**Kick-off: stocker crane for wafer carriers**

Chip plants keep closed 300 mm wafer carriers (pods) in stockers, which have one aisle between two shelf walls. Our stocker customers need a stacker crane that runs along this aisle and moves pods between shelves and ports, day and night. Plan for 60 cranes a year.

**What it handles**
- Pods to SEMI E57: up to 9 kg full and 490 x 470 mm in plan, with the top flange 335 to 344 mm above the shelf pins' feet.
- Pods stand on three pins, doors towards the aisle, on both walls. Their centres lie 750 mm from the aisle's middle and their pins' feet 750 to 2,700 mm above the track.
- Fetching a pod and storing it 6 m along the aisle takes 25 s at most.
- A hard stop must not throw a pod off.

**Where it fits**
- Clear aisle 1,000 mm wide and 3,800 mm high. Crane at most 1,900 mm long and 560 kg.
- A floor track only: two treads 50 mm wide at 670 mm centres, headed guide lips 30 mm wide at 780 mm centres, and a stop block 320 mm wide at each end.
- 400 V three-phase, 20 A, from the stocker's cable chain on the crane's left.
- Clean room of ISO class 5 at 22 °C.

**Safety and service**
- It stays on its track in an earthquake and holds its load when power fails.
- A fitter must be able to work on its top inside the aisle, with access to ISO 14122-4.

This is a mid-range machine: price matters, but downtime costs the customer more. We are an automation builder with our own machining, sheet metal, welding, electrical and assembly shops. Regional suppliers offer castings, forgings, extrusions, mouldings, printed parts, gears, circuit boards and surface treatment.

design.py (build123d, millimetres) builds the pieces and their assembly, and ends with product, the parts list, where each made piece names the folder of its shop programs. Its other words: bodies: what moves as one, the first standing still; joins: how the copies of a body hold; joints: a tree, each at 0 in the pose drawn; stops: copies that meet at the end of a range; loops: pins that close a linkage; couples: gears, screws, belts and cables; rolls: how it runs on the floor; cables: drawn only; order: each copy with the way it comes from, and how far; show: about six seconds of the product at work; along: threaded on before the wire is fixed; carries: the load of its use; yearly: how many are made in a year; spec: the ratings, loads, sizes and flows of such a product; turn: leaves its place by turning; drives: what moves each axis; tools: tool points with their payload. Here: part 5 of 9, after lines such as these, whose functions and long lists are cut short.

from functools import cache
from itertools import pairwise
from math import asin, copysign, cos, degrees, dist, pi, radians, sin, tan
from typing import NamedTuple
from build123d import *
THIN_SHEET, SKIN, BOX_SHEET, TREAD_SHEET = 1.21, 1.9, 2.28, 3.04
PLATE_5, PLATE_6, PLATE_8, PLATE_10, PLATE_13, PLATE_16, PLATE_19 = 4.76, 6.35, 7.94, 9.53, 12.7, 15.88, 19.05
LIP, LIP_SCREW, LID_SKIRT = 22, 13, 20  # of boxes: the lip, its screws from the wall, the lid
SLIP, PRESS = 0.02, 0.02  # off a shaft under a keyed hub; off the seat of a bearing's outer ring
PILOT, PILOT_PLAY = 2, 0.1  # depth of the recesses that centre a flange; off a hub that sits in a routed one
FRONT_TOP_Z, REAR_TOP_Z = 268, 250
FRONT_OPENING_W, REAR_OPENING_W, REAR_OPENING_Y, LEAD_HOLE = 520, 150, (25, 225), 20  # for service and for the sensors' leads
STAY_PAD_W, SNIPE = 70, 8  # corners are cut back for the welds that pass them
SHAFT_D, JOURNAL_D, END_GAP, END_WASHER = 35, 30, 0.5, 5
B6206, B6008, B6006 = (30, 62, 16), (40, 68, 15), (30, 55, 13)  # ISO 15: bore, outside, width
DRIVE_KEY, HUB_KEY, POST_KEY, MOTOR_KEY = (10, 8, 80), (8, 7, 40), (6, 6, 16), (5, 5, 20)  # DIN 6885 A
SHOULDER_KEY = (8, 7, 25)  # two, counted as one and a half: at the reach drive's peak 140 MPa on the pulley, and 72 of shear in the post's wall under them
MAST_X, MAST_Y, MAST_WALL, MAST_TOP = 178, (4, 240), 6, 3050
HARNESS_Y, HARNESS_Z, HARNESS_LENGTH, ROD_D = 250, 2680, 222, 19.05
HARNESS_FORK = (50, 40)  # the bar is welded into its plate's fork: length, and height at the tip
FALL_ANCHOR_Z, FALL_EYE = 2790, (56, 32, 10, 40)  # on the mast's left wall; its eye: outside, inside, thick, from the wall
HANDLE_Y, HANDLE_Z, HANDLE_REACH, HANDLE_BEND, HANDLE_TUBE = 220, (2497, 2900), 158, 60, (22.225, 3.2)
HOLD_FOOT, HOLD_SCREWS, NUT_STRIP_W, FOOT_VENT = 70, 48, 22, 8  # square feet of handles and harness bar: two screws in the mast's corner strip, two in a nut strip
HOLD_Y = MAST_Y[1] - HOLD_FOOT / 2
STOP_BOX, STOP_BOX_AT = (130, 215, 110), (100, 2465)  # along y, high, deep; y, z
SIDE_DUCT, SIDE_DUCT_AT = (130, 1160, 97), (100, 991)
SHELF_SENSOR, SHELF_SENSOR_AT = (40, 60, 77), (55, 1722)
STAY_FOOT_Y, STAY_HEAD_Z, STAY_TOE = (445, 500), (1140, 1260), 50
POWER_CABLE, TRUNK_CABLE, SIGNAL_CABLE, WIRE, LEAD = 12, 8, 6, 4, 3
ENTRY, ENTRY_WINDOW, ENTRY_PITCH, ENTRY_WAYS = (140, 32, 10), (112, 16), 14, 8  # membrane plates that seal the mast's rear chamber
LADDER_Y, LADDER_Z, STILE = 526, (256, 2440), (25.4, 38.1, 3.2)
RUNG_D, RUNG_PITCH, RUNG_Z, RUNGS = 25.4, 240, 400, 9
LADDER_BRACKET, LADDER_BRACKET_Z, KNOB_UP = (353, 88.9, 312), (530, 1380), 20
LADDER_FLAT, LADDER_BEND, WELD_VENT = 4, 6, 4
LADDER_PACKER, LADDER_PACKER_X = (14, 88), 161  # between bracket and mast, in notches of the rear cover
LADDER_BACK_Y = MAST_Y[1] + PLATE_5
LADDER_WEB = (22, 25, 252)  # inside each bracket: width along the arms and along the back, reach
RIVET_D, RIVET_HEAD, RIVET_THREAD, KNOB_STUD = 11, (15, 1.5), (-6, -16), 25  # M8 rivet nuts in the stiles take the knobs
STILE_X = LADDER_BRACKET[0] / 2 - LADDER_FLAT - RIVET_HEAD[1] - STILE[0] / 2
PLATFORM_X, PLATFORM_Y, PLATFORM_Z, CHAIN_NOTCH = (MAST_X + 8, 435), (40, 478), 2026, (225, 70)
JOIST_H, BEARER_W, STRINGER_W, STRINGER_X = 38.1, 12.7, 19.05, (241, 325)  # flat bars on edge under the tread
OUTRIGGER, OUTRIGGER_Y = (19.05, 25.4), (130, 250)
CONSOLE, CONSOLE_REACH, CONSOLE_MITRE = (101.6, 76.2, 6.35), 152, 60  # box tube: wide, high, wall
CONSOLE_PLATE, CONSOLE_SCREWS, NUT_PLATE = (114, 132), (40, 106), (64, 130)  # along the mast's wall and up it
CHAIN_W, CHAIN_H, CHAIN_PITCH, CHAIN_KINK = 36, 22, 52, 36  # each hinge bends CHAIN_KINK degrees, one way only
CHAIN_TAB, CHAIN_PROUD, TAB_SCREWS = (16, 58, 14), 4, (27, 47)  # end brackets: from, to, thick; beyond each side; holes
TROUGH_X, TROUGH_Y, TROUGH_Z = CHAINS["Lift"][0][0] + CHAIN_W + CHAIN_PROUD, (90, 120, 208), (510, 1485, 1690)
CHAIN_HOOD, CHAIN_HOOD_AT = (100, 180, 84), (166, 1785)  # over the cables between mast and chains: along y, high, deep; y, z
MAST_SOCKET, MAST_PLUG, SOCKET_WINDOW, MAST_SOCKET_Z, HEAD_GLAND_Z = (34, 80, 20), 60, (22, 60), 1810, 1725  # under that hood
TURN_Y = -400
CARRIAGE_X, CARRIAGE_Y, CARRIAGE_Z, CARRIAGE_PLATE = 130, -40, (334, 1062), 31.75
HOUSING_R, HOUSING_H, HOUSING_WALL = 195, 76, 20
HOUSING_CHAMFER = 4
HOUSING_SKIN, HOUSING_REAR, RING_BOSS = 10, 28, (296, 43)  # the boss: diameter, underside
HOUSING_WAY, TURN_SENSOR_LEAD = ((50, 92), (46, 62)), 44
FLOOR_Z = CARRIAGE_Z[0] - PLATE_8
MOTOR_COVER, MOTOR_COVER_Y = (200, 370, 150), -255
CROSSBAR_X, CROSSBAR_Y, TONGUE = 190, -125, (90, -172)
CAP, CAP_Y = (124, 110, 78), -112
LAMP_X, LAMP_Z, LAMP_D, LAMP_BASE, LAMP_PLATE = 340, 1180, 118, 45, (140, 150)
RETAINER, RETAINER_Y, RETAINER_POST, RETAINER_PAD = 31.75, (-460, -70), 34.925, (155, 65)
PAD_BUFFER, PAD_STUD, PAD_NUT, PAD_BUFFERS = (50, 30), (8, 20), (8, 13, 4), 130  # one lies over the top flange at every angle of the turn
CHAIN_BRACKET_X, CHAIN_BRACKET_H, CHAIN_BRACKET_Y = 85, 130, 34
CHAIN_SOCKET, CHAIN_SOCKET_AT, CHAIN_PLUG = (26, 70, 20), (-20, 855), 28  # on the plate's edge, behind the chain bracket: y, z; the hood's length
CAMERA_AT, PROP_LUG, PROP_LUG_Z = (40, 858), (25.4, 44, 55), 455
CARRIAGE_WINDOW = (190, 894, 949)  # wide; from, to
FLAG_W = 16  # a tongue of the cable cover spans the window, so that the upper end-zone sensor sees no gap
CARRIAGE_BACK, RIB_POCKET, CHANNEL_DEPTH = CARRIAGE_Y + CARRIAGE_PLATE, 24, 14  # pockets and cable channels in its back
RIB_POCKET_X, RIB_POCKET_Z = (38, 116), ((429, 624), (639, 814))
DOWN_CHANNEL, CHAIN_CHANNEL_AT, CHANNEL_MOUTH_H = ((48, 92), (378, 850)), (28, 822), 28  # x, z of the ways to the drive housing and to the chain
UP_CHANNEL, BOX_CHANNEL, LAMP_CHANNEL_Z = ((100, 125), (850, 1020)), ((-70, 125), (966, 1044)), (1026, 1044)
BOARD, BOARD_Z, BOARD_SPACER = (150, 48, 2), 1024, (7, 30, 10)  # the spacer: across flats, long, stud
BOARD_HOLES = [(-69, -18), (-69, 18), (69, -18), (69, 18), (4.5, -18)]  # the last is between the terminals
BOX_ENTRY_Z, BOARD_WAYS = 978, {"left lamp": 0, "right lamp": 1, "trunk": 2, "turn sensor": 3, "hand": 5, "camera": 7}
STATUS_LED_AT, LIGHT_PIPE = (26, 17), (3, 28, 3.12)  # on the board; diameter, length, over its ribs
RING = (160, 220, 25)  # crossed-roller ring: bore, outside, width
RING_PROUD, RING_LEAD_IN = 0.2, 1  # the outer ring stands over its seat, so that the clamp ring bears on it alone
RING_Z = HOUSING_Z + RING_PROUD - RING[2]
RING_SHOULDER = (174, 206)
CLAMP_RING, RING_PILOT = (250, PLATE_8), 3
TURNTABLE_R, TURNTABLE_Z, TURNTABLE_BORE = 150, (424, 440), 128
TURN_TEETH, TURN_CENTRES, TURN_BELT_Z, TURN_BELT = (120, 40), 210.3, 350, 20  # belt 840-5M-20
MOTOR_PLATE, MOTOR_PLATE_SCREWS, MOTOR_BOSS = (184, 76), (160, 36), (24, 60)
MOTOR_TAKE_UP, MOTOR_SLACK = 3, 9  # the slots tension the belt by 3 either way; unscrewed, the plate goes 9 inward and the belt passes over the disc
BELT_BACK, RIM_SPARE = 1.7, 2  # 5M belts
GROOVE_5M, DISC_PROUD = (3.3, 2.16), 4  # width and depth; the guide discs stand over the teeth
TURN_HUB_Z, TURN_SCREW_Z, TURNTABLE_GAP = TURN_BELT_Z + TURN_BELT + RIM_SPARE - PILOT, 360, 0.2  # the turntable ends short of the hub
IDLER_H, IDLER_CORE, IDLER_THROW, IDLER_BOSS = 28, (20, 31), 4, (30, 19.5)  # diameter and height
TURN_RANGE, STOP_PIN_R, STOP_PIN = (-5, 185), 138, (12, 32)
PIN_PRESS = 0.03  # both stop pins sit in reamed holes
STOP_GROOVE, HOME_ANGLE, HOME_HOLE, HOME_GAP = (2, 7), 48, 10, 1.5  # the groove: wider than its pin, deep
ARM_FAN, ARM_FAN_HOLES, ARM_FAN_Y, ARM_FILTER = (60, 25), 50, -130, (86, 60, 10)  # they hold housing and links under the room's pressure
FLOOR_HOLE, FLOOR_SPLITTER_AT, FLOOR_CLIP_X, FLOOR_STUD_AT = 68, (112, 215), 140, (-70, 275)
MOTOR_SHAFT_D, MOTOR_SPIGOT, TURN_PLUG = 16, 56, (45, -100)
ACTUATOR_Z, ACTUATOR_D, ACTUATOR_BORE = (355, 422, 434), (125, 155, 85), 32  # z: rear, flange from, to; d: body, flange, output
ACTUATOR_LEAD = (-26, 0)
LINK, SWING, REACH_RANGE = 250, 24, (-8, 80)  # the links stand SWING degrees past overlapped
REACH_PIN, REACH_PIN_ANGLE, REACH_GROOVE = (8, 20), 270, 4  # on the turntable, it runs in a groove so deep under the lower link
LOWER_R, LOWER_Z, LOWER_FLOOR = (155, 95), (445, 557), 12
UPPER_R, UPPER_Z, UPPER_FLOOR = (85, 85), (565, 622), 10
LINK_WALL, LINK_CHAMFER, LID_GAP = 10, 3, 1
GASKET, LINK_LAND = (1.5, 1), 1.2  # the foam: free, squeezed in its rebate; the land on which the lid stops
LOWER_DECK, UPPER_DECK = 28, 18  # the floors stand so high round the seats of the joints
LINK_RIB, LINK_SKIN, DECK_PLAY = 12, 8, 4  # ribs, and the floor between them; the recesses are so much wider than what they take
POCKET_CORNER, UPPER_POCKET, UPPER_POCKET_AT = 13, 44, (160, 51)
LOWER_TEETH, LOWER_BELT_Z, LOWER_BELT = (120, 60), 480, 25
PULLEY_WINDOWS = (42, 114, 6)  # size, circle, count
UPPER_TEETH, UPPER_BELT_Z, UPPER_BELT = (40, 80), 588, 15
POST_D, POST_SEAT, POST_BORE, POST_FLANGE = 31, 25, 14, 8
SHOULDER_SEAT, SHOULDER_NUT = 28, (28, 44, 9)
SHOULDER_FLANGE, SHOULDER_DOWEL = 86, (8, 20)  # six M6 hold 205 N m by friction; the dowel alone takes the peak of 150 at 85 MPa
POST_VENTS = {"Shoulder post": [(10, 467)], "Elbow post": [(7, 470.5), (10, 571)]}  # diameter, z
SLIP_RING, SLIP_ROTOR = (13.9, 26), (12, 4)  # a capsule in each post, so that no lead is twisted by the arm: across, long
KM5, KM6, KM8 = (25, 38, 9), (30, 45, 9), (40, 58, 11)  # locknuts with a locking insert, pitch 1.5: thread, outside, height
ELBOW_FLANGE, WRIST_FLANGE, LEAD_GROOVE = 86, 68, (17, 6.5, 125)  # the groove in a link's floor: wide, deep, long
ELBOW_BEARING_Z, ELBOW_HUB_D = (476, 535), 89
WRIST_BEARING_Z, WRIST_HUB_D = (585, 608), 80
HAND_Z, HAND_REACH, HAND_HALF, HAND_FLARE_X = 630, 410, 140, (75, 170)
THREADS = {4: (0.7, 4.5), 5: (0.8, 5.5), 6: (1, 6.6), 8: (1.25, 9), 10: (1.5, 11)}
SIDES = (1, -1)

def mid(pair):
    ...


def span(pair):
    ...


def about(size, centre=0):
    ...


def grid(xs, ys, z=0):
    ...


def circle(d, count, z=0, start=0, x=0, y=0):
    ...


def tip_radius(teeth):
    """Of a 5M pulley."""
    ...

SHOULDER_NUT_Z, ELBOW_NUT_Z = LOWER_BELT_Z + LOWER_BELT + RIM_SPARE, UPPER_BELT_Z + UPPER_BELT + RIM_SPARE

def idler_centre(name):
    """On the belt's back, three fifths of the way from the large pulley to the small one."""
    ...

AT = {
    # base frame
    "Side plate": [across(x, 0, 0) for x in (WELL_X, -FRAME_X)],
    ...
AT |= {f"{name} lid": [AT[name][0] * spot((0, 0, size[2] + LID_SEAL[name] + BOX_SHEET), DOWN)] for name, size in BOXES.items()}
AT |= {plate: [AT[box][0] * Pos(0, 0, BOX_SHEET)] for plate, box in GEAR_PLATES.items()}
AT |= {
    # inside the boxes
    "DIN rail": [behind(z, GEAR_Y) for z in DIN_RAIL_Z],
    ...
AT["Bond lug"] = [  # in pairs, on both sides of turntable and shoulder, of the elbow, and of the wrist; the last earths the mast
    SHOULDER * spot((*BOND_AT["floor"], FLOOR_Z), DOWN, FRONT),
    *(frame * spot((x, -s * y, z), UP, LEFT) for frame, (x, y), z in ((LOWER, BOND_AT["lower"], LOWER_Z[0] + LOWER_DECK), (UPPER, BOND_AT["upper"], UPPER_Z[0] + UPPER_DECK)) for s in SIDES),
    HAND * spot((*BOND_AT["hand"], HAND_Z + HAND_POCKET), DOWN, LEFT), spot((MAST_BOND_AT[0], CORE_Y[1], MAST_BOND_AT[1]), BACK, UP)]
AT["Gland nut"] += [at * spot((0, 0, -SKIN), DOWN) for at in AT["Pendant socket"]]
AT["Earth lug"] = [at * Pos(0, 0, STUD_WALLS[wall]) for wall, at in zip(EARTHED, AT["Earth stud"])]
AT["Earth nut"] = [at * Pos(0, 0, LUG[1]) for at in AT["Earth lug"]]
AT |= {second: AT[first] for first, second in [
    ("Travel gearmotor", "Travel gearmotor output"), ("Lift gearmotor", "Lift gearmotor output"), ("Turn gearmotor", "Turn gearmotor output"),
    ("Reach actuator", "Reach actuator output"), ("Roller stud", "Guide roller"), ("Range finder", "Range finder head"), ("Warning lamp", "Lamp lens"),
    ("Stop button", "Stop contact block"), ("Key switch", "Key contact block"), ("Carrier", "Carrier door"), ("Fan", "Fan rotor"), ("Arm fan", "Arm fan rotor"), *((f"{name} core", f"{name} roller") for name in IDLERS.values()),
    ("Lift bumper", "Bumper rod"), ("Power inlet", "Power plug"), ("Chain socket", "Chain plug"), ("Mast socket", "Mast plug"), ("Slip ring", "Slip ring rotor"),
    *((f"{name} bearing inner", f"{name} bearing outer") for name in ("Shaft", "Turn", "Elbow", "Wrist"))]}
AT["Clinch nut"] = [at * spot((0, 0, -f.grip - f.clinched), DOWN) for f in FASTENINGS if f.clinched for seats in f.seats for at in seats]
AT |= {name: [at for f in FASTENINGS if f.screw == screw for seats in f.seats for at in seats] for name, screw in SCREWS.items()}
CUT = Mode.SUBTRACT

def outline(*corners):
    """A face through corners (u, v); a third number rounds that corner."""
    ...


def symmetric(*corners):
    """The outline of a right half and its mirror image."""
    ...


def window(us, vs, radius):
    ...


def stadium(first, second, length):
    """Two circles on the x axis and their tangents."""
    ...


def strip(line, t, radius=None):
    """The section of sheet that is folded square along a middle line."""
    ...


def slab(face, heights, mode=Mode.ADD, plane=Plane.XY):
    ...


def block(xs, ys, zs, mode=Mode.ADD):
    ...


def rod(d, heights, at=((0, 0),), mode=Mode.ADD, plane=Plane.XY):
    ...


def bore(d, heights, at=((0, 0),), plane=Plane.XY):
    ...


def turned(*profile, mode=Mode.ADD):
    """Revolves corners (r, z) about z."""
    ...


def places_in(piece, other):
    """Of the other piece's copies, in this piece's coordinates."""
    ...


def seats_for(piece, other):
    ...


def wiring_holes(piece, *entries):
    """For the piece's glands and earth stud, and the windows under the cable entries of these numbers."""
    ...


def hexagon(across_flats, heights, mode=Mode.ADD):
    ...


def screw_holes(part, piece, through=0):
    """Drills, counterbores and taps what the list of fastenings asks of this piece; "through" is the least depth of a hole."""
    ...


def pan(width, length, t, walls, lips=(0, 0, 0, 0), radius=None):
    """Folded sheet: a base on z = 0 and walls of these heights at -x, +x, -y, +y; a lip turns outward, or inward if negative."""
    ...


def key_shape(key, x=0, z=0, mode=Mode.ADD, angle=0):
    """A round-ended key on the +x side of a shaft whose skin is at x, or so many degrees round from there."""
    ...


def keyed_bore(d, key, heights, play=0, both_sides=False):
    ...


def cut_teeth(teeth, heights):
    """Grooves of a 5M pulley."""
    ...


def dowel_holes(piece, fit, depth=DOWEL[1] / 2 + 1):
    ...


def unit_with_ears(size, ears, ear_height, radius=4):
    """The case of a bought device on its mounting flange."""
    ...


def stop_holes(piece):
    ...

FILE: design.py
def make_side_duct():
    width, length, depth = SIDE_DUCT
    with BuildPart() as part:
        pan(width, length, SKIN, (depth, depth, 0, depth), (0, LIP, 0, 0))
        stop_holes("Side duct")
        wiring_holes("Side duct")
        screw_holes(part, "Side duct")
    return part.part


def make_stop_box():
    with BuildPart() as part:
        pan(*STOP_BOX[:2], SKIN, (STOP_BOX[2],) * 4, (0, 0, LIP, LIP))
        stop_holes("Stop box")
        screw_holes(part, "Stop box")
    return part.part


def make_stop_button():
    with BuildPart() as part:
        turned((0, -14), (11, -14), (11, 0), (15, 0), (15, 10), (9, 10), (9, 18), (20, 18), (20, 30, 8), (0, 30))
    return part.part


def make_key_switch():
    """Its key comes out only when it is off, and the lift can't run without it"""
    with BuildPart() as part:
        turned((0, -14), (11, -14), (11, 0), (15, 0), (15, 12, 2), (0, 12))
        block(about(2.5), about(10), (11, 20))
        block(about(2.5), about(24), (19, 34))
    return part.part


def make_stop_contact_block():
    with BuildPart() as part:
        slab(window(about(30), about(40), 3), (-48, -SKIN))
        bore(22, (-16, -SKIN))
    return part.part


def make_shelf_sensor():
    """Counts the uprights of the shelves, as a check on the range finder."""
    with BuildPart() as part:
        unit_with_ears(SHELF_SENSOR, (24, SHELF_SENSOR[1] + 28), 4)
        bore(18, (SHELF_SENSOR[2] - 2, SHELF_SENSOR[2]), grid([0], about(26)))
        screw_holes(part, "Shelf sensor")
    return part.part


def make_grab_handle():
    """1000 N across the loop at a corner put 122 N m on a foot: 153 MPa in the tube, and 1.1 kN on each of two screws."""
    half = span(HANDLE_Z) / 2
    with BuildPart() as part:
        with BuildLine(Plane.XZ):
            FilletPolyline((-half, 0), (-half, HANDLE_REACH), (half, HANDLE_REACH), (half, 0), radius=HANDLE_BEND)
        with BuildSketch():
            with Locations((-half, 0)):
                Circle(HANDLE_TUBE[0] / 2)
                Circle(HANDLE_TUBE[0] / 2 - HANDLE_TUBE[1], mode=CUT)
        sweep()
    return part.part


def make_handle_foot():
    with BuildPart() as part:
        slab(window(about(HOLD_FOOT), about(HOLD_FOOT), 8), (0, PLATE_10))
        bore(FOOT_VENT, (0, PLATE_10), [(HANDLE_Y - HOLD_Y, 0)])  # vents the tube for welding
        screw_holes(part, "Handle foot")
    return part.part


def make_nut_strip():
    with BuildPart() as part:
        slab(window(about(NUT_STRIP_W), about(HOLD_FOOT), 5), (0, PLATE_10))
        screw_holes(part, "Nut strip")
    return part.part


def make_harness_bar():
    """A peg for the harness and a tool bag; the lanyard clips to the fall anchor. A fitter who grabs its tip with 1000 N bends it with 224 MPa."""
    with BuildPart() as part:
        turned((0, 0), (ROD_D / 2, 0), (ROD_D / 2, HARNESS_LENGTH, 4), (0, HARNESS_LENGTH))
    return part.part


def make_harness_plate():
    """Takes the 247 N m of that grab in its own plane; its four screws hold 325 by friction"""
    half, root, (length, tip) = HOLD_FOOT / 2, HARNESS_Y - HOLD_Y, HARNESS_FORK
    upper = [(root + length, tip / 2, 3), (root, half, 20), (-half, half, 8)]
    with BuildPart() as part:
        slab(outline(*upper, *((x, -y, r) for x, y, r in reversed(upper))), (0, PLATE_10))
        block((root, root + length), about(ROD_D), (0, PLATE_10), CUT)
        screw_holes(part, "Harness plate")
    return part.part


def make_fall_anchor():
    """EN 795 type A. Its 12 kN put 3 kN of shear on each M8 and 2 kN of pull on the upper two, in a nut plate behind the wall"""
    outside, inside, thick, out = FALL_EYE
    with BuildPart() as part:
        slab(window(*map(about, NUT_PLATE), 8), (0, PLATE_8))
        slab(symmetric((outside / 2, 0), (outside / 2, out + outside / 2, outside / 2 - 1)), about(thick), plane=Plane.YZ)
        bore(inside, about(thick), [(0, out)], Plane.YZ)
        screw_holes(part, "Fall anchor")
    return part.part


def make_right_stay():
    """From the front corner of its foot."""
    width, knee = span(STAY_FOOT_Y), 25
    front, rear = TROUGH_Y[2] + 4 - STAY_FOOT_Y[0], MAST_Y[1] + 4 - STAY_FOOT_Y[0]
    low, high = (z - REAR_TOP_Z for z in STAY_HEAD_Z)
    with BuildPart() as part:
        slab(strip([(PLATE_6 / 2, knee), (PLATE_6 / 2, PLATE_6 / 2), (STAY_TOE, PLATE_6 / 2)], PLATE_6, 8), (-width, 0), plane=Plane.XZ)
        slab(outline((0, knee), (width, knee), (rear, high, 8), (front, high, 8), (front, low)), (0, PLATE_6), plane=Plane.YZ)
        screw_holes(part, "Right stay")
    return part.part


def make_left_stay():
    right = make_right_stay()
    with BuildPart() as part:
        add(right)
        mirror(about=Plane.YZ, mode=Mode.REPLACE)
    return part.part


# ======================================================================== cable chains


def chain_piece(eye=None, pin=None, body=()):
    """Two side bands and two crossbars, with outer cheeks round an eye at one end and inner cheeks with pins at the other."""
    cheek, gap, bar, pivot = 2, 0.2, 2.5, 8
    band = 2 * cheek + gap
    block(body, about(CHAIN_H), (0, CHAIN_W))
    block(body, about(CHAIN_H - 2 * bar), (band, CHAIN_W - band), CUT)
    for x, inset in ((eye, 0), (pin, cheek + gap)):
        for zs in ((inset, inset + cheek), (CHAIN_W - inset - cheek, CHAIN_W - inset)) if x is not None else ():
            block((x, mid(body)), about(CHAIN_H), zs)
            rod(CHAIN_H, zs, [(x, 0)])
    if eye is not None:
        bore(pivot + gap, (0, CHAIN_W), [(eye, 0)])
    if pin is not None:
        for zs in ((0, band), (CHAIN_W - band, CHAIN_W)):
            rod(pivot, zs, [(pin, 0)])


def make_chain_link():
    with BuildPart() as part:
        chain_piece(0, CHAIN_PITCH, about(CHAIN_PITCH - CHAIN_H - 2, CHAIN_PITCH / 2))
    return part.part


def make_chain_terminal(name):
    """The bracket at the chain's anchor or at its far end."""
    s = -1 if name.endswith("anchor") else 1
    with BuildPart() as part:
        chain_piece(*(0, None)[::s], (s * (CHAIN_H / 2 + 1), s * CHAIN_TAB[1]))
        block((s * CHAIN_TAB[0], s * CHAIN_TAB[1]), about(CHAIN_TAB[2], CHAIN_H / 2 + 4.5), (-CHAIN_PROUD, CHAIN_W + CHAIN_PROUD))
        screw_holes(part, name)
    return part.part


def make_chain_trough():
    """A channel round the chain's standing leg; its web runs on upward to hold the chain's end."""
    t, outer = BOX_SHEET, TROUGH_X - MAST_X + BOX_SHEET / 2
    foot, flange = (y - TROUGH_Y[2] for y in TROUGH_Y[:2])
    shoulder, top = (z - TROUGH_Z[0] for z in TROUGH_Z[1:])
    with BuildPart() as part:
        slab(strip([(t / 2, foot), (t / 2, -t / 2), (outer, -t / 2), (outer, flange)], t), (0, top))
        block((0, TROUGH_X - CHAIN_W - CHAIN_PROUD - MAST_X), (foot, 0), (shoulder, top), CUT)
        block((0, outer + t), (foot, -29), (shoulder, top), CUT)
        screw_holes(part, "Chain trough")
    return part.part


def make_mast_socket():
    """The mast's fixed cables end here, so that those in the lift chain are changed from outside, from plug to plug"""
    with BuildPart() as part:
        unit_with_ears(MAST_SOCKET, (16, MAST_SOCKET[1] + 24), 4)
        screw_holes(part, "Mast socket")
    return part.part


def make_mast_plug():
    """Its cables leave downward"""
    width, height, depth = MAST_SOCKET
    with BuildPart() as part:
        slab(window(about(width), about(height), 4), (depth, depth + MAST_PLUG))
    return part.part


def make_chain_hood():
    width, height, depth = CHAIN_HOOD
    with BuildPart() as part:
        pan(width, height, SKIN, (depth, depth, 0, depth), (LIP, LIP, 0, 0))
        screw_holes(part, "Chain hood")
    return part.part


def make_chain_socket():
    """The carriage's own cables end here, so that those in the chain are changed without opening the carriage"""
    with BuildPart() as part:
        unit_with_ears(CHAIN_SOCKET, (16, CHAIN_SOCKET[1] + 24), 4)
        screw_holes(part, "Chain socket")
    return part.part


def make_chain_plug():
    width, height, depth = CHAIN_SOCKET
    with BuildPart() as part:
        slab(window(about(width), about(height), 4), (depth, depth + CHAIN_PLUG))
    return part.part


def make_chain_bracket():
    t, root = PLATE_5, CHAIN_BRACKET_X - TROUGH_X
    with BuildPart() as part:
        slab(strip([(root, -t / 2), (t / 2, -t / 2), (t / 2, CHAIN_BRACKET_Y - CARRIAGE_Y)], t, 6), (0, CHAIN_BRACKET_H))
        slab(outline((root, 0), (-45, 0), (-90, 50), (root, 50)), (0, t), CUT, Plane.XZ)
        screw_holes(part, "Chain bracket")
    return part.part


# ======================================================================== ladder and platforms


def make_ladder_packer():
    with BuildPart() as part:
        slab(window(*map(about, LADDER_PACKER), 3), (0, PLATE_5))
        screw_holes(part, "Ladder packer")
    return part.part


def make_ladder_bracket():
    width, height, depth = LADDER_BRACKET
    with BuildPart() as part:
        pan(width, height, LADDER_FLAT, (depth, depth, 0, 0), radius=LADDER_BEND)
        bore(THREADS[8][1], about(width), [(KNOB_UP, LADDER_Y - LADDER_BACK_Y)], Plane.YZ)
        screw_holes(part, "Ladder bracket")
    return part.part


def make_ladder_web():
    """Makes a T-section of the bracket, so that the ladder can't sway"""
    (arm, back, reach), half = LADDER_WEB, LADDER_BRACKET[0] / 2 - LADDER_FLAT
    with BuildPart() as part:
        slab(symmetric((half - SNIPE, 0), (half, SNIPE), (half, reach), (half - arm, reach, 10), (half - arm, back, 12)), (0, PLATE_5))
    return part.part


def make_ladder_stile():
    width, depth, wall = STILE
    with BuildPart() as part:
        with BuildSketch():
            Rectangle(width, depth)
            Rectangle(width - 2 * wall, depth - 2 * wall, mode=CUT)
        extrude(amount=span(LADDER_Z))
        bore(RIVET_D, (0, width), [(0, z + KNOB_UP - LADDER_Z[0]) for z in LADDER_BRACKET_Z], Plane.YZ)
        bore(WELD_VENT, (-width, 0), [(0, at.position.Z) for at in places_in("Ladder stile", "Ladder rung")], Plane.YZ)  # under the rungs
    return part.part


def make_stile_plug():
    width, depth, wall = STILE
    with BuildPart() as part:
        slab(window(about(width), about(depth), 2), (0, 2.5))
        slab(window(about(width - 2 * wall), about(depth - 2 * wall), 2), (-12, 0))
        slab(window(about(width - 3 * wall), about(depth - 3 * wall), 1), (-12, 0), CUT)
    return part.part


def make_ladder_rung():
    with BuildPart() as part:
        rod(RUNG_D, about(2 * STILE_X - STILE[0]))
        bore(RUNG_D - 2 * STILE[2], about(2 * STILE_X))
    return part.part


def make_rivet_nut():
    """As set, with its bulge behind the stile's wall."""
    r, (head, t), (start, end), wall = RIVET_D / 2, RIVET_HEAD, RIVET_THREAD, STILE[2]
    with BuildPart() as part:
        rod(head, (0, t))
        turned((0, 0), (r, 0), (r, -wall), (r + 1.5, -wall, 0.7), (r + 1.5, -wall - 2, 0.7), (r, -wall - 2), (r, end), (0, end))
        bore(THREADS[8][1], (start, t))
        bore(8, (end, start))
    return part.part


def make_star_knob():
    with BuildPart() as part:
        turned((0, -KNOB_STUD), (4, -KNOB_STUD), (4, 0), (10, 0), (10, 18), (25, 22), (25, 36, 4), (0, 36))
        bore(16, (16, 36), circle(56, 6))
    return part.part


def make_console():
    """A box tube, cut off on the slant. Its closed root takes the twist of a fitter on the platform's far end."""
    width, height, wall = CONSOLE
    heel = CONSOLE_REACH - height * tan(radians(CONSOLE_MITRE))
    with BuildPart() as part:
        with BuildSketch():
            Rectangle(height, width)
            Rectangle(height - 2 * wall, width - 2 * wall, mode=CUT)
        extrude(amount=CONSOLE_REACH)
        slab(outline((height / 2, CONSOLE_REACH), (-height / 2, CONSOLE_REACH), (-height / 2, heel)), about(width), CUT, Plane.XZ)
        screw_holes(part, "Console")
    return part.part


def make_console_plate():
    with BuildPart() as part:
        slab(window(*map(about, CONSOLE_PLATE), 6), (0, PLATE_13))
        screw_holes(part, "Console plate")
    return part.part


def make_bearer():
    with BuildPart() as part:
        block(about(PLATFORM_X[1] - CHAIN_NOTCH[0]), about(BEARER_W), (0, JOIST_H))
    return part.part

def make_outrigger():
    with BuildPart() as part:
        block((0, PLATFORM_X[1] - STRINGER_X[1] - STRINGER_W / 2), about(OUTRIGGER[0]), (0, OUTRIGGER[1]))
    return part.part


def make_stringer():
    with BuildPart() as part:
        block(about(STRINGER_W), about(span(PLATFORM_Y) - 2 * BEARER_W), (0, JOIST_H))
        screw_holes(part, "Stringer")
    return part.part


def make_nut_plate():
    with BuildPart() as part:
        slab(window(*map(about, NUT_PLATE), 5), (0, PLATE_10))
        screw_holes(part, "Nut plate")
    return part.part


def make_platform():
    """The tread, notched for the head chain."""
    (inner, outer), (front, rear), (x, y) = PLATFORM_X, PLATFORM_Y, CHAIN_NOTCH
    with BuildPart() as part:
        slab(outline((x, front), (outer, front, 2), (outer, rear, 2), (inner, rear, 8), (inner, y, 3), (x, y, 5)), about(PLATE_6))
    return part.part


# ======================================================================== carriage


def carriage_pockets():
    """In the plate's back: x from, to; z from, to; depth. Four lie between ribs, and the others join to one cable channel."""
    edge, under = CARRIAGE_X + 12, CARRIAGE_WINDOW[1] - 6
    ribbed = [(tuple(sorted(s * x for x in RIB_POCKET_X)), zs, RIB_POCKET) for s in SIDES for zs in RIB_POCKET_Z]
    channel = [DOWN_CHANNEL, ((CHAIN_CHANNEL_AT[0], edge), (CHAIN_CHANNEL_AT[1], under)), UP_CHANNEL, BOX_CHANNEL, ((-edge, edge), LAMP_CHANNEL_Z)]
    return [(xs, tuple(z - CARRIAGE_Z[0] for z in zs), depth) for xs, zs, depth in ribbed + [(*way, CHANNEL_DEPTH) for way in channel]]


def make_carriage_plate():
    foot, through = CARRIAGE_Z[0], (0, CARRIAGE_PLATE)
    mouth = DOWN_CHANNEL[1][0] - foot
    with BuildPart() as part:
        block(about(2 * CARRIAGE_X), (0, span(CARRIAGE_Z)), through)
        slab(window(about(CARRIAGE_WINDOW[0]), [z - foot for z in CARRIAGE_WINDOW[1:]], 12), through, CUT)
        for xs, zs, depth in carriage_pockets():
            slab(window(xs, zs, 8), (0, depth), CUT)
        slab(window(DOWN_CHANNEL[0], (mouth, mouth + CHANNEL_MOUTH_H), 8), through, CUT)  # cables to the drive housing
        slab(window(about(ENTRY_WINDOW[0]), about(30, BOX_ENTRY_Z + 5 - foot), 8), through, CUT)  # to the junction box
        bore(LEAD_HOLE, through, [(CAMERA_AT[0], CAMERA_AT[1] - foot)])
        dowel_holes("Carriage plate", SLIP)
        with seats_for("Carriage plate", "Board spacer"):
            bore(4, (-BOARD_SPACER[2] - 2, 0))
        screw_holes(part, "Carriage plate")
    return part.part


def make_cable_cover():
    """Over the channel in the carriage plate's back; its own x points to the crane's left"""
    edge, (width, sill, lintel), top = CARRIAGE_X - 1, CARRIAGE_WINDOW, CARRIAGE_Z[1] - 3
    flag = [(-FLAG_W / 2, lintel, 3), (-FLAG_W / 2, sill - 4, 3), (FLAG_W / 2, sill - 4, 3), (FLAG_W / 2, lintel, 3)]
    with BuildPart() as part:
        slab(outline((-26, 425, 3), (-26, sill, 3), (-width / 2 - 1, sill, 3), (-width / 2 - 1, lintel, 3), *flag, (edge, lintel, 3), (edge, top, 3), (-edge, top, 3), (-edge, 425, 3)), (0, THIN_SHEET))
        screw_holes(part, "Cable cover")
    return part.part


def make_carriage_board():
    """Inputs, lamp drivers and bus node of the carriage"""
    with BuildPart() as part:
        block(about(BOARD[0]), about(BOARD[1]), (0, BOARD[2]))
        bore(4.3, (0, BOARD[2]), BOARD_HOLES)
    return part.part


def make_board_spacer():
    across_flats, length, stud = BOARD_SPACER
    with BuildPart() as part:
        hexagon(across_flats, (0, length))
        rod(4, (-stud, 0))
        bore(4, (length - stud, length))
    return part.part


def make_light_pipe():
    """Brings the board's service lamp through the junction box's lid"""
    r, length, rib = LIGHT_PIPE[0] / 2 - 0.1, LIGHT_PIPE[1], LIGHT_PIPE[2] / 2
    with BuildPart() as part:
        turned((0, -length), (r, -length), (r, -3), (rib, -2), (rib, 0), (2, 0), (2, 1.2, 1), (0, 1.2))
    return part.part


def housing_outline(inset=0, rear_inset=0):
    """Round about the turntable, tapering to the carriage plate."""
    rear = CARRIAGE_Y - TURN_Y
    corner = Vector(CARRIAGE_X, rear)
    lean = asin(HOUSING_R / corner.length) - asin(CARRIAGE_X / corner.length)
    r, y = HOUSING_R - inset, rear - rear_inset
    a, b = (r * cos(lean), r * sin(lean)), ((r - y * sin(lean)) / cos(lean), y)
    with BuildSketch() as sketch:
        with BuildLine():
            Polyline(a, b, (-b[0], y), (-a[0], a[1]))
            ThreePointArc((-a[0], a[1]), (0, -r), a)
        make_face()
        if inset:
            fillet(sketch.vertices().group_by(Axis.Y)[-1], 15)
    return sketch.sketch


def stop_groove(pin, start, angle):
    """Its ends stop a joint just past its range, before the cables can be overwound."""
    with BuildSketch() as groove:
        with BuildLine(mode=Mode.PRIVATE) as path:
            CenterArc((0, 0), STOP_PIN_R, start, angle)
        SlotArc(path.wire(), pin[0] + STOP_GROOVE[0])
    return groove.sketch


def motor_bosses():
    """They hang from the ceiling on both sides of the belt, and carry the motor plate"""
    return [window(about(MOTOR_BOSS[0], x), about(MOTOR_BOSS[1], TURN_CENTRES), 8) for x in about(MOTOR_PLATE_SCREWS[0])]


def make_drive_housing():
    seat, ceiling = RING_Z - CARRIAGE_Z[0], HOUSING_H - HOUSING_SKIN
    with BuildPart() as part:
        slab(housing_outline(), (0, HOUSING_H))
        chamfer(part.edges().group_by(Axis.Z)[-1].sort_by(Axis.Y)[:-1], HOUSING_CHAMFER)
        slab(housing_outline(HOUSING_WALL, HOUSING_REAR), (0, ceiling), CUT)
        rod(RING_BOSS[0], (RING_BOSS[1], ceiling))
        for face in motor_bosses():
            slab(face, (0, ceiling))
        bore(RING_SHOULDER[1], (0, HOUSING_H))
        bore(RING[1] + SLIP, (seat, HOUSING_H))
        bore(RING[1] + RING_LEAD_IN, (HOUSING_H - RING_LEAD_IN, HOUSING_H))
        slab(stop_groove(STOP_PIN, 180 + TURN_RANGE[0], span(TURN_RANGE)), (HOUSING_H - STOP_GROOVE[1], HOUSING_H), CUT)
        slab(window(*HOUSING_WAY, 7), about(60, TURN_Y - CARRIAGE_Y), CUT, Plane.XZ)
        with seats_for("Drive housing", "Turn sensor"):
            bore(8, (-HOUSING_SKIN, 0), [(TURN_SENSOR_LEAD, 0)])
        dowel_holes("Drive housing", -PRESS)
        screw_holes(part, "Drive housing", through=HOUSING_SKIN)
    return part.part


def make_housing_floor():
    with BuildPart() as part:
        slab(housing_outline(), (0, PLATE_8))
        bore(FLOOR_HOLE, (0, PLATE_8))  # cables from the turntable
        bore(ARM_FAN[0] - 6, (0, PLATE_8), [(0, ARM_FAN_Y)])
        wiring_holes("Housing floor")
        slab(window(about(MOTOR_PLATE[0] + 2), about(MOTOR_PLATE[1] + 2 * MOTOR_SLACK + 2, TURN_CENTRES), 5), (0, PLATE_8), CUT)  # the motor plate slides in it
        screw_holes(part, "Housing floor", through=PLATE_8)
    return part.part


def make_motor_cover():
    with BuildPart() as part:
        pan(*MOTOR_COVER[:2], SKIN, (MOTOR_COVER[2],) * 4, (LIP, LIP, 0, 0))
        screw_holes(part, "Motor cover")
    return part.part


def make_crossbar():
    with BuildPart() as part:
        slab(symmetric((*TONGUE, 8), (TONGUE[0], CROSSBAR_Y, 10), (CROSSBAR_X, CROSSBAR_Y, 8), (CROSSBAR_X, CARRIAGE_Y + CARRIAGE_PLATE, 8)), (0, PLATE_13))
        screw_holes(part, "Crossbar")
    return part.part


def make_crossbar_cap():
    width, length, depth = CAP
    with BuildPart() as part:
        pan(width, length, SKIN, (depth,) * 4, (LIP, LIP, 0, 0))
        block(about(RETAINER + 2), (length / 2 - SKIN, length / 2), (depth - RETAINER - 1, depth), CUT)
        screw_holes(part, "Crossbar cap")
    return part.part


def make_retainer_arm():
    with BuildPart() as part:
        block(about(RETAINER), (-RETAINER / 2, span(RETAINER_Y)), (0, RETAINER))
        screw_holes(part, "Retainer arm")
    return part.part


def make_retainer_post():
    with BuildPart() as part:
        block(about(RETAINER), about(RETAINER), (0, RETAINER_POST))
        screw_holes(part, "Retainer post")
    return part.part


def make_retainer_pad():
    """Carries the two buffers under which the folded arm holds the carrier."""
    with BuildPart() as part:
        slab(window(about(RETAINER_PAD[0]), about(RETAINER_PAD[1]), 8), (0, PLATE_10))
        bore(PAD_STUD[0], (0, PLATE_10), grid(about(PAD_BUFFERS), [0]))
        screw_holes(part, "Retainer pad")
    return part.part


def make_retainer_buffer():
    """In a hard stop the carrier meets it before it can leave its pins"""
    (d, height), (stud, length) = PAD_BUFFER, PAD_STUD
    with BuildPart() as part:
        turned((0, -height), (d / 2, -height, 4), (d / 2, 0), (stud / 2, 0), (stud / 2, length), (0, length))
    return part.part


def make_lamp_bracket():
    """About the lamp's centre."""
    (left, right), (low, high) = about(LAMP_PLATE[0]), about(LAMP_PLATE[1], -16)
    root, knee, bar = CARRIAGE_X - 26 - LAMP_X, CROSSBAR_X + 4 - LAMP_X, CARRIAGE_Z[1] - 8 - LAMP_Z
    with BuildPart() as part:
        slab(outline((root, bar, 3), (root, bar - 75, 3), (knee - 30, bar - 75, 20), (left + 50, low, 10), (right, low, 8), (right, high, 8), (left, high, 8), (left, low + 15, 10), (knee, bar, 10)), (0, PLATE_8))
        bore(16, (0, PLATE_8))
        screw_holes(part, "Lamp bracket")
    return part.part


def make_warning_lamp():
    with BuildPart() as part:
        turned((0, 0), (LAMP_D / 2, 0), (LAMP_D / 2, LAMP_BASE, 8), (0, LAMP_BASE))
        screw_holes(part, "Warning lamp")
    return part.part


def make_lamp_lens():
    with BuildPart() as part:
        turned((0, LAMP_BASE), (40, LAMP_BASE), (38, LAMP_BASE + 28, 24), (0, LAMP_BASE + 28))
    return part.part


def make_camera():
    """Records the carrier on the hand during each transfer."""
    with BuildPart() as part:
        unit_with_ears((50, 50, 55), (80, 24), 4, 6)
        rod(34, (55, 85))
        bore(26, (82, 85))
        screw_holes(part, "Camera")
    return part.part


def make_prop_lug():
    """A lug under which a prop holds the carriage during belt changes."""
    with BuildPart() as part:
        slab(window(about(PROP_LUG[0]), about(PROP_LUG[1]), 4), (0, PROP_LUG[2]))
        screw_holes(part, "Prop lug")
    return part.part


# ======================================================================== turn drive


def make_clamp_ring():
    with BuildPart() as part:
        rod(CLAMP_RING[0], (0, CLAMP_RING[1]))
        bore(RING_SHOULDER[1], (0, CLAMP_RING[1]))
        screw_holes(part, "Clamp ring")
    return part.part


def make_turntable():
    under, top, recess = TURNTABLE_Z[0] - RING_Z, TURNTABLE_Z[1] - RING_Z, ACTUATOR_Z[1] - RING_Z
    inside, journal, shoulder, flange = (ACTUATOR_D[0] + 0.1) / 2, RING[0] / 2 - SLIP, RING_SHOULDER[0] / 2, (ACTUATOR_D[1] + 1) / 2
    end = RING_PILOT + TURNTABLE_GAP
    with BuildPart() as part:
        turned((inside, end), (journal - 1, end), (journal, end + 1), (journal, RING[2]), (shoulder, RING[2]), (shoulder, under),
               (TURNTABLE_R - 4, under), (TURNTABLE_R - 4, RING[2] + LID_GAP), (TURNTABLE_R, RING[2] + LID_GAP),  # the skirt is a gap seal
               (TURNTABLE_R, top - 1), (TURNTABLE_R - 1, top), (flange, top), (flange, recess), (inside, recess))
        with seats_for("Turntable", "Turn stop pin"):
            bore(STOP_PIN[0] - PIN_PRESS, (0, 2 * STOP_PIN[1]))
        with seats_for("Turntable", "Reach stop pin"):
            bore(REACH_PIN[0] - PIN_PRESS, about(2 * REACH_PIN[1]))
        with seats_for("Turntable", "Turn sensor"):
            bore(HOME_HOLE, (-9, 0), [(0, 8)], Plane.YZ)  # the home mark, behind the sensor
        screw_holes(part, "Turntable")
    return part.part


def make_turn_sensor():
    with BuildPart() as part:
        slab(window((0, 68), about(24), 3), (0, 22))
        screw_holes(part, "Turn sensor")
    return part.part


def make_arm_filter():
    with BuildPart() as part:
        slab(window(about(ARM_FILTER[0]), about(ARM_FILTER[1]), 6), (0, ARM_FILTER[2]))
        for heights in ((0, 1.5), (ARM_FILTER[2] - 1.5, ARM_FILTER[2])):
            bore(ARM_FAN[0] - 6, heights)
        screw_holes(part, "Arm filter")
    return part.part


def make_turn_pulley():
    rim = TURN_BELT + 2 * RIM_SPARE
    with BuildPart() as part:
        rod(2 * tip_radius(TURN_TEETH[0]), (0, rim))
        bore(TURNTABLE_BORE, (0, rim))
        bore(RING_SHOULDER[0], (rim - PILOT, rim))
        screw_holes(part, "Turn pulley")
        cut_teeth(TURN_TEETH[0], (0, rim))
    return part.part


def make_turn_hub():
    """Centres the pulley in the crossed-roller ring, and clamps the inner ring against the turntable."""
    top = RING_Z - TURN_HUB_Z
    with BuildPart() as part:
        rod(RING_SHOULDER[0] - 2 * PILOT_PLAY, (0, top))
        rod(RING[0] - 2 * SLIP, (top, top + RING_PILOT))
        chamfer([part.edges().sort_by(Axis.Z)[end] for end in (0, -1)], 0.5)
        bore(TURNTABLE_BORE, (0, top + RING_PILOT))
        screw_holes(part, "Turn hub")
    return part.part


def keyed_pulley(teeth, belt, d, key, both_sides=False):
    heights = (0, belt + 2 * (RIM_SPARE - THIN_SHEET))
    rod(2 * tip_radius(teeth), heights)
    keyed_bore(d, key, heights, both_sides=both_sides)
    cut_teeth(teeth, heights)


def make_turn_motor_pulley():
    with BuildPart() as part:
        keyed_pulley(TURN_TEETH[1], TURN_BELT, MOTOR_SHAFT_D, MOTOR_KEY)
    return part.part


def guide_disc(teeth, d, key, both_sides=False):
    """Clamped to each face of a pulley, it keeps the belt on."""
    rod(2 * round(tip_radius(teeth) + DISC_PROUD), (0, THIN_SHEET))
    keyed_bore(d + 0.4, key, (0, THIN_SHEET), play=0.4, both_sides=both_sides)


def make_motor_disc():
    with BuildPart() as part:
        guide_disc(TURN_TEETH[1], MOTOR_SHAFT_D, MOTOR_KEY)
    return part.part


def make_shoulder_disc():
    with BuildPart() as part:
        guide_disc(LOWER_TEETH[0], SHOULDER_SEAT, SHOULDER_KEY, both_sides=True)
    return part.part


def make_elbow_disc():
    with BuildPart() as part:
        guide_disc(UPPER_TEETH[0], POST_SEAT, POST_KEY)
    return part.part


def make_motor_washer():
    with BuildPart() as part:
        rod(25, (0, TREAD_SHEET))
        screw_holes(part, "Motor washer")
    return part.part


def make_motor_plate():
    """Carries the turn motor. Its screws are reached from below, with only the motor cover off."""
    with BuildPart() as part:
        slab(window(*map(about, MOTOR_PLATE), 5), (0, PLATE_8))
        bore(MOTOR_SPIGOT + 0.5, (0, PLATE_8))
        with BuildSketch():
            with GridLocations(*MOTOR_PLATE_SCREWS, 2, 2):
                SlotCenterToCenter(2 * MOTOR_TAKE_UP, THREADS[6][1] + 0.2, rotation=90)
        extrude(amount=PLATE_8, mode=CUT)
        screw_holes(part, "Motor plate")
    return part.part


def make_turn_gearmotor():
    with BuildPart() as part:
        slab(window(about(76), about(76), 6), (-8, 0))
        rod(MOTOR_SPIGOT, (0, 7))
        rod(62, (-40, -8))
        slab(window(about(60), about(60), 18), (-124, -40))
        rod(20, (-TURN_PLUG[0], 0), [(0, TURN_PLUG[1])], plane=Plane.XZ)
        bore(22.2, (-20, 7))
        screw_holes(part, "Turn gearmotor")
    return part.part


def make_turn_gearmotor_output():
    shoulder = TURN_BELT_Z - RIM_SPARE - FLOOR_Z
    with BuildPart() as part:
        rod(22, (-19.9, shoulder))
        rod(MOTOR_SHAFT_D - SLIP, (shoulder, shoulder + TURN_BELT + 2 * RIM_SPARE - END_GAP))
        key_shape(MOTOR_KEY, MOTOR_SHAFT_D / 2, TURN_BELT_Z + TURN_BELT / 2 - FLOOR_Z, CUT)
        screw_holes(part, "Turn gearmotor output")
    return part.part


# ======================================================================== arm


def make_reach_actuator():
    flange = [z - ACTUATOR_Z[0] for z in ACTUATOR_Z[1:]]
    with BuildPart() as part:
        rod(ACTUATOR_D[0], (0, flange[0]))
        rod(ACTUATOR_D[1], flange)
        bore(ACTUATOR_BORE, (0, flange[1]))
        bore(ACTUATOR_D[2] + 0.2, (flange[0] - 10, flange[1]))
        with seats_for("Reach actuator", "Shoulder dowel"):
            bore(SHOULDER_DOWEL[0] + SLIP, (0, SHOULDER_DOWEL[1] + 1))
        screw_holes(part, "Reach actuator")
    return part.part


def make_reach_actuator_output():
    heights = (ACTUATOR_Z[1] - 9.9 - ACTUATOR_Z[0], LOWER_Z[0] + PILOT - ACTUATOR_Z[0])
    with BuildPart() as part:
        rod(ACTUATOR_D[2], heights)
        bore(ACTUATOR_BORE, heights)
        screw_holes(part, "Reach actuator output")
    return part.part


def pulley_end(foot, belt_z, belt, nut):
    """Corners (r, z) of a post's top: the locknut's thread, the pulley's seat and its shoulder."""
    r, seat, top = (nut[0] - SLIP) / 2, belt_z - RIM_SPARE - foot, belt_z + belt + RIM_SPARE + nut[2] + 1 - foot
    return [(r - 1, top), (r, top - 1), (r, seat), (POST_D / 2, seat)]


def journal_end(foot, bearing, heights, nut, flange):
    """Corners of a post from its locknut's thread, over the bearing seats, to the flange in the link's floor."""
    r, top, seat, rim = bearing[0] / 2, heights[1] + bearing[2] + nut[2] + 1 - foot, heights[0] - foot, flange / 2 - SLIP
    return [(r - 1, top), (r, top - 1), (r, seat), (r + 3, seat), (r + 3, POST_FLANGE), (rim, POST_FLANGE), (rim, 0.5 - PILOT), (rim - 0.5, -PILOT)]


def post_profile(name):
    foot = AT[name][0].position.Z
    if name == "Shoulder post":
        pilot = ACTUATOR_BORE / 2 - SLIP
        return [*pulley_end(foot, LOWER_BELT_Z, LOWER_BELT, SHOULDER_NUT), (POST_D / 2, POST_FLANGE + 6), (pilot, POST_FLANGE + 5), (pilot, POST_FLANGE), (SHOULDER_FLANGE / 2, POST_FLANGE), (SHOULDER_FLANGE / 2, 0)]
    if name == "Elbow post":
        lower = journal_end(foot, B6008, ELBOW_BEARING_Z, KM8, ELBOW_FLANGE)
        return [*pulley_end(foot, UPPER_BELT_Z, UPPER_BELT, KM5), (POST_D / 2, lower[0][1]), *lower]
    return journal_end(foot, B6006, WRIST_BEARING_Z, KM6, WRIST_FLANGE)


def post_vents(name):
    return [(d, z - AT[name][0].position.Z) for d, z in POST_VENTS.get(name, [])]


def hollow_post(name):
    """The hand's lead and the links' air pass through it; the mouths are chamfered."""
    profile, r = post_profile(name), POST_BORE / 2
    top, foot = profile[0][1], profile[-1][1]
    turned(*profile, (r + 1.5, foot), (r, foot + 1.5), (r, top - 1.5), (r + 1.5, top))
    for d, z in post_vents(name):
        bore(d, about(ELBOW_FLANGE), [(0, z)], Plane.YZ)


def make_slip_ring():
    """From the top of its rotor."""
    with BuildPart() as part:
        rod(SLIP_RING[0], (-SLIP_RING[1], -SLIP_ROTOR[1]))
        bore(SLIP_ROTOR[0] + 0.1, (-2 * SLIP_ROTOR[1], 0))
    return part.part


def make_slip_ring_rotor():
    with BuildPart() as part:
        rod(SLIP_ROTOR[0], (-2 * SLIP_ROTOR[1], 0))
    return part.part


def make_shoulder_post():
    with BuildPart() as part:
        hollow_post("Shoulder post")
        for angle in (0, 180):
            key_shape(SHOULDER_KEY, SHOULDER_SEAT / 2, places_in("Shoulder post", "Shoulder key")[0].position.Z, CUT, angle)
        bore(TRUNK_CABLE + 2, (0, POST_FLANGE), [ACTUATOR_LEAD])
        with seats_for("Shoulder post", "Shoulder dowel"):
            bore(SHOULDER_DOWEL[0] - PRESS, (0, POST_FLANGE))
        screw_holes(part, "Shoulder post")
    return part.part


def make_shoulder_pulley():
    with BuildPart() as part:
        keyed_pulley(LOWER_TEETH[0], LOWER_BELT, SHOULDER_SEAT, SHOULDER_KEY, both_sides=True)
        bore(PULLEY_WINDOWS[0], (0, LOWER_BELT + 2 * RIM_SPARE), circle(*PULLEY_WINDOWS[1:], start=30))
    return part.part


def make_elbow_post():
    with BuildPart() as part:
        hollow_post("Elbow post")
        key_shape(POST_KEY, POST_SEAT / 2, places_in("Elbow post", "Post key")[0].position.Z, CUT)
        screw_holes(part, "Elbow post")
    return part.part


def bearing_seats(bearing, heights, top):
    """Two N7 seats in a hub, their lead-ins, and the shoulder between them."""
    seat, land = (bearing[1] - PRESS) / 2, bearing[1] / 2 - 3.5
    turned((0, 0), (seat + 0.8, 0), (seat, 0.8), (seat, bearing[2]), (land, bearing[2]), (land, span(heights)), (seat, span(heights)), (seat, top - 0.8), (seat + 0.8, top), (0, top), mode=CUT)


def make_elbow_hub():
    """Carries the upper link; the lower belt's small pulley is cut on it."""
    rim, top = SHOULDER_NUT_Z - ELBOW_BEARING_Z[0], UPPER_Z[0] + PILOT - ELBOW_BEARING_Z[0]
    with BuildPart() as part:
        rod(2 * tip_radius(LOWER_TEETH[1]), (0, rim))
        rod(ELBOW_HUB_D - PILOT_PLAY, (rim, top))
        chamfer(part.edges().sort_by(Axis.Z)[-1], 0.5)
        bearing_seats(B6008, ELBOW_BEARING_Z, top)
        screw_holes(part, "Elbow hub")
        cut_teeth(LOWER_TEETH[1], (0, rim))
    return part.part


def make_elbow_pulley():
    with BuildPart() as part:
        keyed_pulley(UPPER_TEETH[0], UPPER_BELT, POST_SEAT, POST_KEY)
    return part.part


def make_wrist_post():
    with BuildPart() as part:
        hollow_post("Wrist post")
        screw_holes(part, "Wrist post")
    return part.part


def make_wrist_hub():
    """Carries the hand; the upper belt's large pulley is cut on it."""
    rim, top = ELBOW_NUT_Z - WRIST_BEARING_Z[0], HAND_Z + PILOT - WRIST_BEARING_Z[0]
    with BuildPart() as part:
        rod(2 * tip_radius(UPPER_TEETH[1]), (0, rim))
        rod(WRIST_HUB_D - PILOT_PLAY, (rim, top))
        chamfer(part.edges().sort_by(Axis.Z)[-1], 0.5)
        bearing_seats(B6006, WRIST_BEARING_Z, top)
        screw_holes(part, "Wrist hub")
        cut_teeth(UPPER_TEETH[1], (0, rim))
    return part.part


def bearing_spacer(bearing, heights):
    """Between the inner rings; ground to length, it sets the preload."""
    rod(bearing[0] + 7, (0, span(heights) - bearing[2]))
    bore(bearing[0] + 0.1, (0, span(heights) - bearing[2]))


def make_elbow_spacer():
    with BuildPart() as part:
        bearing_spacer(B6008, ELBOW_BEARING_Z)
    return part.part


def make_wrist_spacer():
    with BuildPart() as part:
        bearing_spacer(B6006, WRIST_BEARING_Z)
    return part.part


def make_locknut(size):
    d, outside, height = size
    with BuildPart() as part:
        turned((d / 2, 0), (d / 2 + 3.5, 0), (outside / 2, 2), (outside / 2, height), (d / 2, height))
        with PolarLocations(outside / 2, 4):
            Box(4, 5, 2 * height, mode=CUT)
    return part.part


def link_outline(radii, inset=0):
    return stadium(*(r - inset for r in radii), LINK)


def link_shell(radii, heights, floor):
    top = span(heights)
    slab(link_outline(radii), (0, top))
    slab(link_outline(radii, LINK_WALL), (floor, top), CUT)
    slab(link_outline(radii, LINK_LAND), (top - GASKET[1], top), CUT)


def link_gasket(radii):
    slab(link_outline(radii, LINK_LAND), (0, GASKET[0]))
    slab(link_outline(radii, LINK_WALL), (0, GASKET[0]), CUT)


def lead_groove():
    width, _, length = LEAD_GROOVE
    with BuildSketch() as groove:
        with Locations((LINK - length / 2, 0)):
            SlotCenterToCenter(length, width)
    return groove.sketch


def idler_screw(name):
    return tuple(idler_centre(name) + Vector(IDLER_THROW, 0))[:2]


def lower_pockets():
    """Between a ring round the shoulder, a cross of ribs, and the spine that runs to the elbow's deck."""
    boss, reach = idler_screw("Lower"), 2 * LOWER_R[0]
    inside = stadium(*(r - LINK_WALL for r in LOWER_R), LINK)
    with BuildSketch() as pockets:
        add(inside)
        Circle((ACTUATOR_D[2] + DECK_PLAY) / 2 + LINK_RIB, mode=CUT)
        Rectangle(reach, LINK_RIB, mode=CUT)
        Rectangle(LINK_RIB, reach, mode=CUT)
        Rectangle(LINK, LEAD_GROOVE[0] + 2 * LINK_RIB, align=(Align.MIN, Align.CENTER), mode=CUT)
        with Locations((round(boss[0] - IDLER_BOSS[0] / 2) - 2, 0)):
            Rectangle(LINK, reach, align=(Align.MIN, Align.CENTER), mode=CUT)
        for amount in (-POCKET_CORNER, POCKET_CORNER):
            offset(amount=amount)
    return pockets.sketch


def upper_pockets():
    """Their centres; the belt's idler stands in the first."""
    return [(x, s * y, 0) for x, y in (idler_screw("Upper"), UPPER_POCKET_AT) for s in SIDES]


def post_seat(flange, floor, deck):
    """The recess for the next joint's post, and the groove in which the lead passes under it."""
    bore(flange + DECK_PLAY, (floor, deck), [(LINK, 0)])
    bore(flange, (floor - PILOT, floor), [(LINK, 0)])
    slab(lead_groove(), (floor - LEAD_GROOVE[1], deck), CUT)


def reach_groove():
    return stop_groove(REACH_PIN, REACH_PIN_ANGLE - (90 - SWING) - REACH_RANGE[1], span(REACH_RANGE))


def make_lower_link():
    with BuildPart() as part:
        link_shell(LOWER_R, LOWER_Z, LOWER_DECK)
        chamfer(part.edges().group_by(Axis.Z)[0], LINK_CHAMFER)
        slab(lower_pockets(), (LINK_SKIN, LOWER_DECK), CUT)
        rod(IDLER_BOSS[0], (LOWER_DECK, LOWER_FLOOR + IDLER_BOSS[1]), [idler_screw("Lower")])
        bore(ACTUATOR_D[2] + DECK_PLAY, (LOWER_FLOOR, LOWER_DECK))
        bore(ACTUATOR_BORE + 2, (0, LOWER_FLOOR))
        bore(ACTUATOR_D[2] + SLIP, (0, PILOT))
        slab(reach_groove(), (0, REACH_GROOVE), CUT)
        post_seat(ELBOW_FLANGE, LOWER_FLOOR, LOWER_DECK)
        screw_holes(part, "Lower link", through=LOWER_FLOOR - PILOT)
    return part.part


def make_upper_link():
    with BuildPart() as part:
        link_shell(UPPER_R, UPPER_Z, UPPER_DECK)
        chamfer(part.edges().group_by(Axis.Z)[0], LINK_CHAMFER)
        bore(UPPER_POCKET, (UPPER_FLOOR, UPPER_DECK), upper_pockets())
        bore(ELBOW_HUB_D + DECK_PLAY, (UPPER_FLOOR, UPPER_DECK))
        bore(KM8[1] + 4, (0, UPPER_FLOOR))
        bore(ELBOW_HUB_D, (0, PILOT))
        post_seat(WRIST_FLANGE, UPPER_FLOOR, UPPER_DECK)
        screw_holes(part, "Upper link")
    return part.part


def make_lower_gasket():
    with BuildPart() as part:
        link_gasket(LOWER_R)
        screw_holes(part, "Lower gasket")
    return part.part
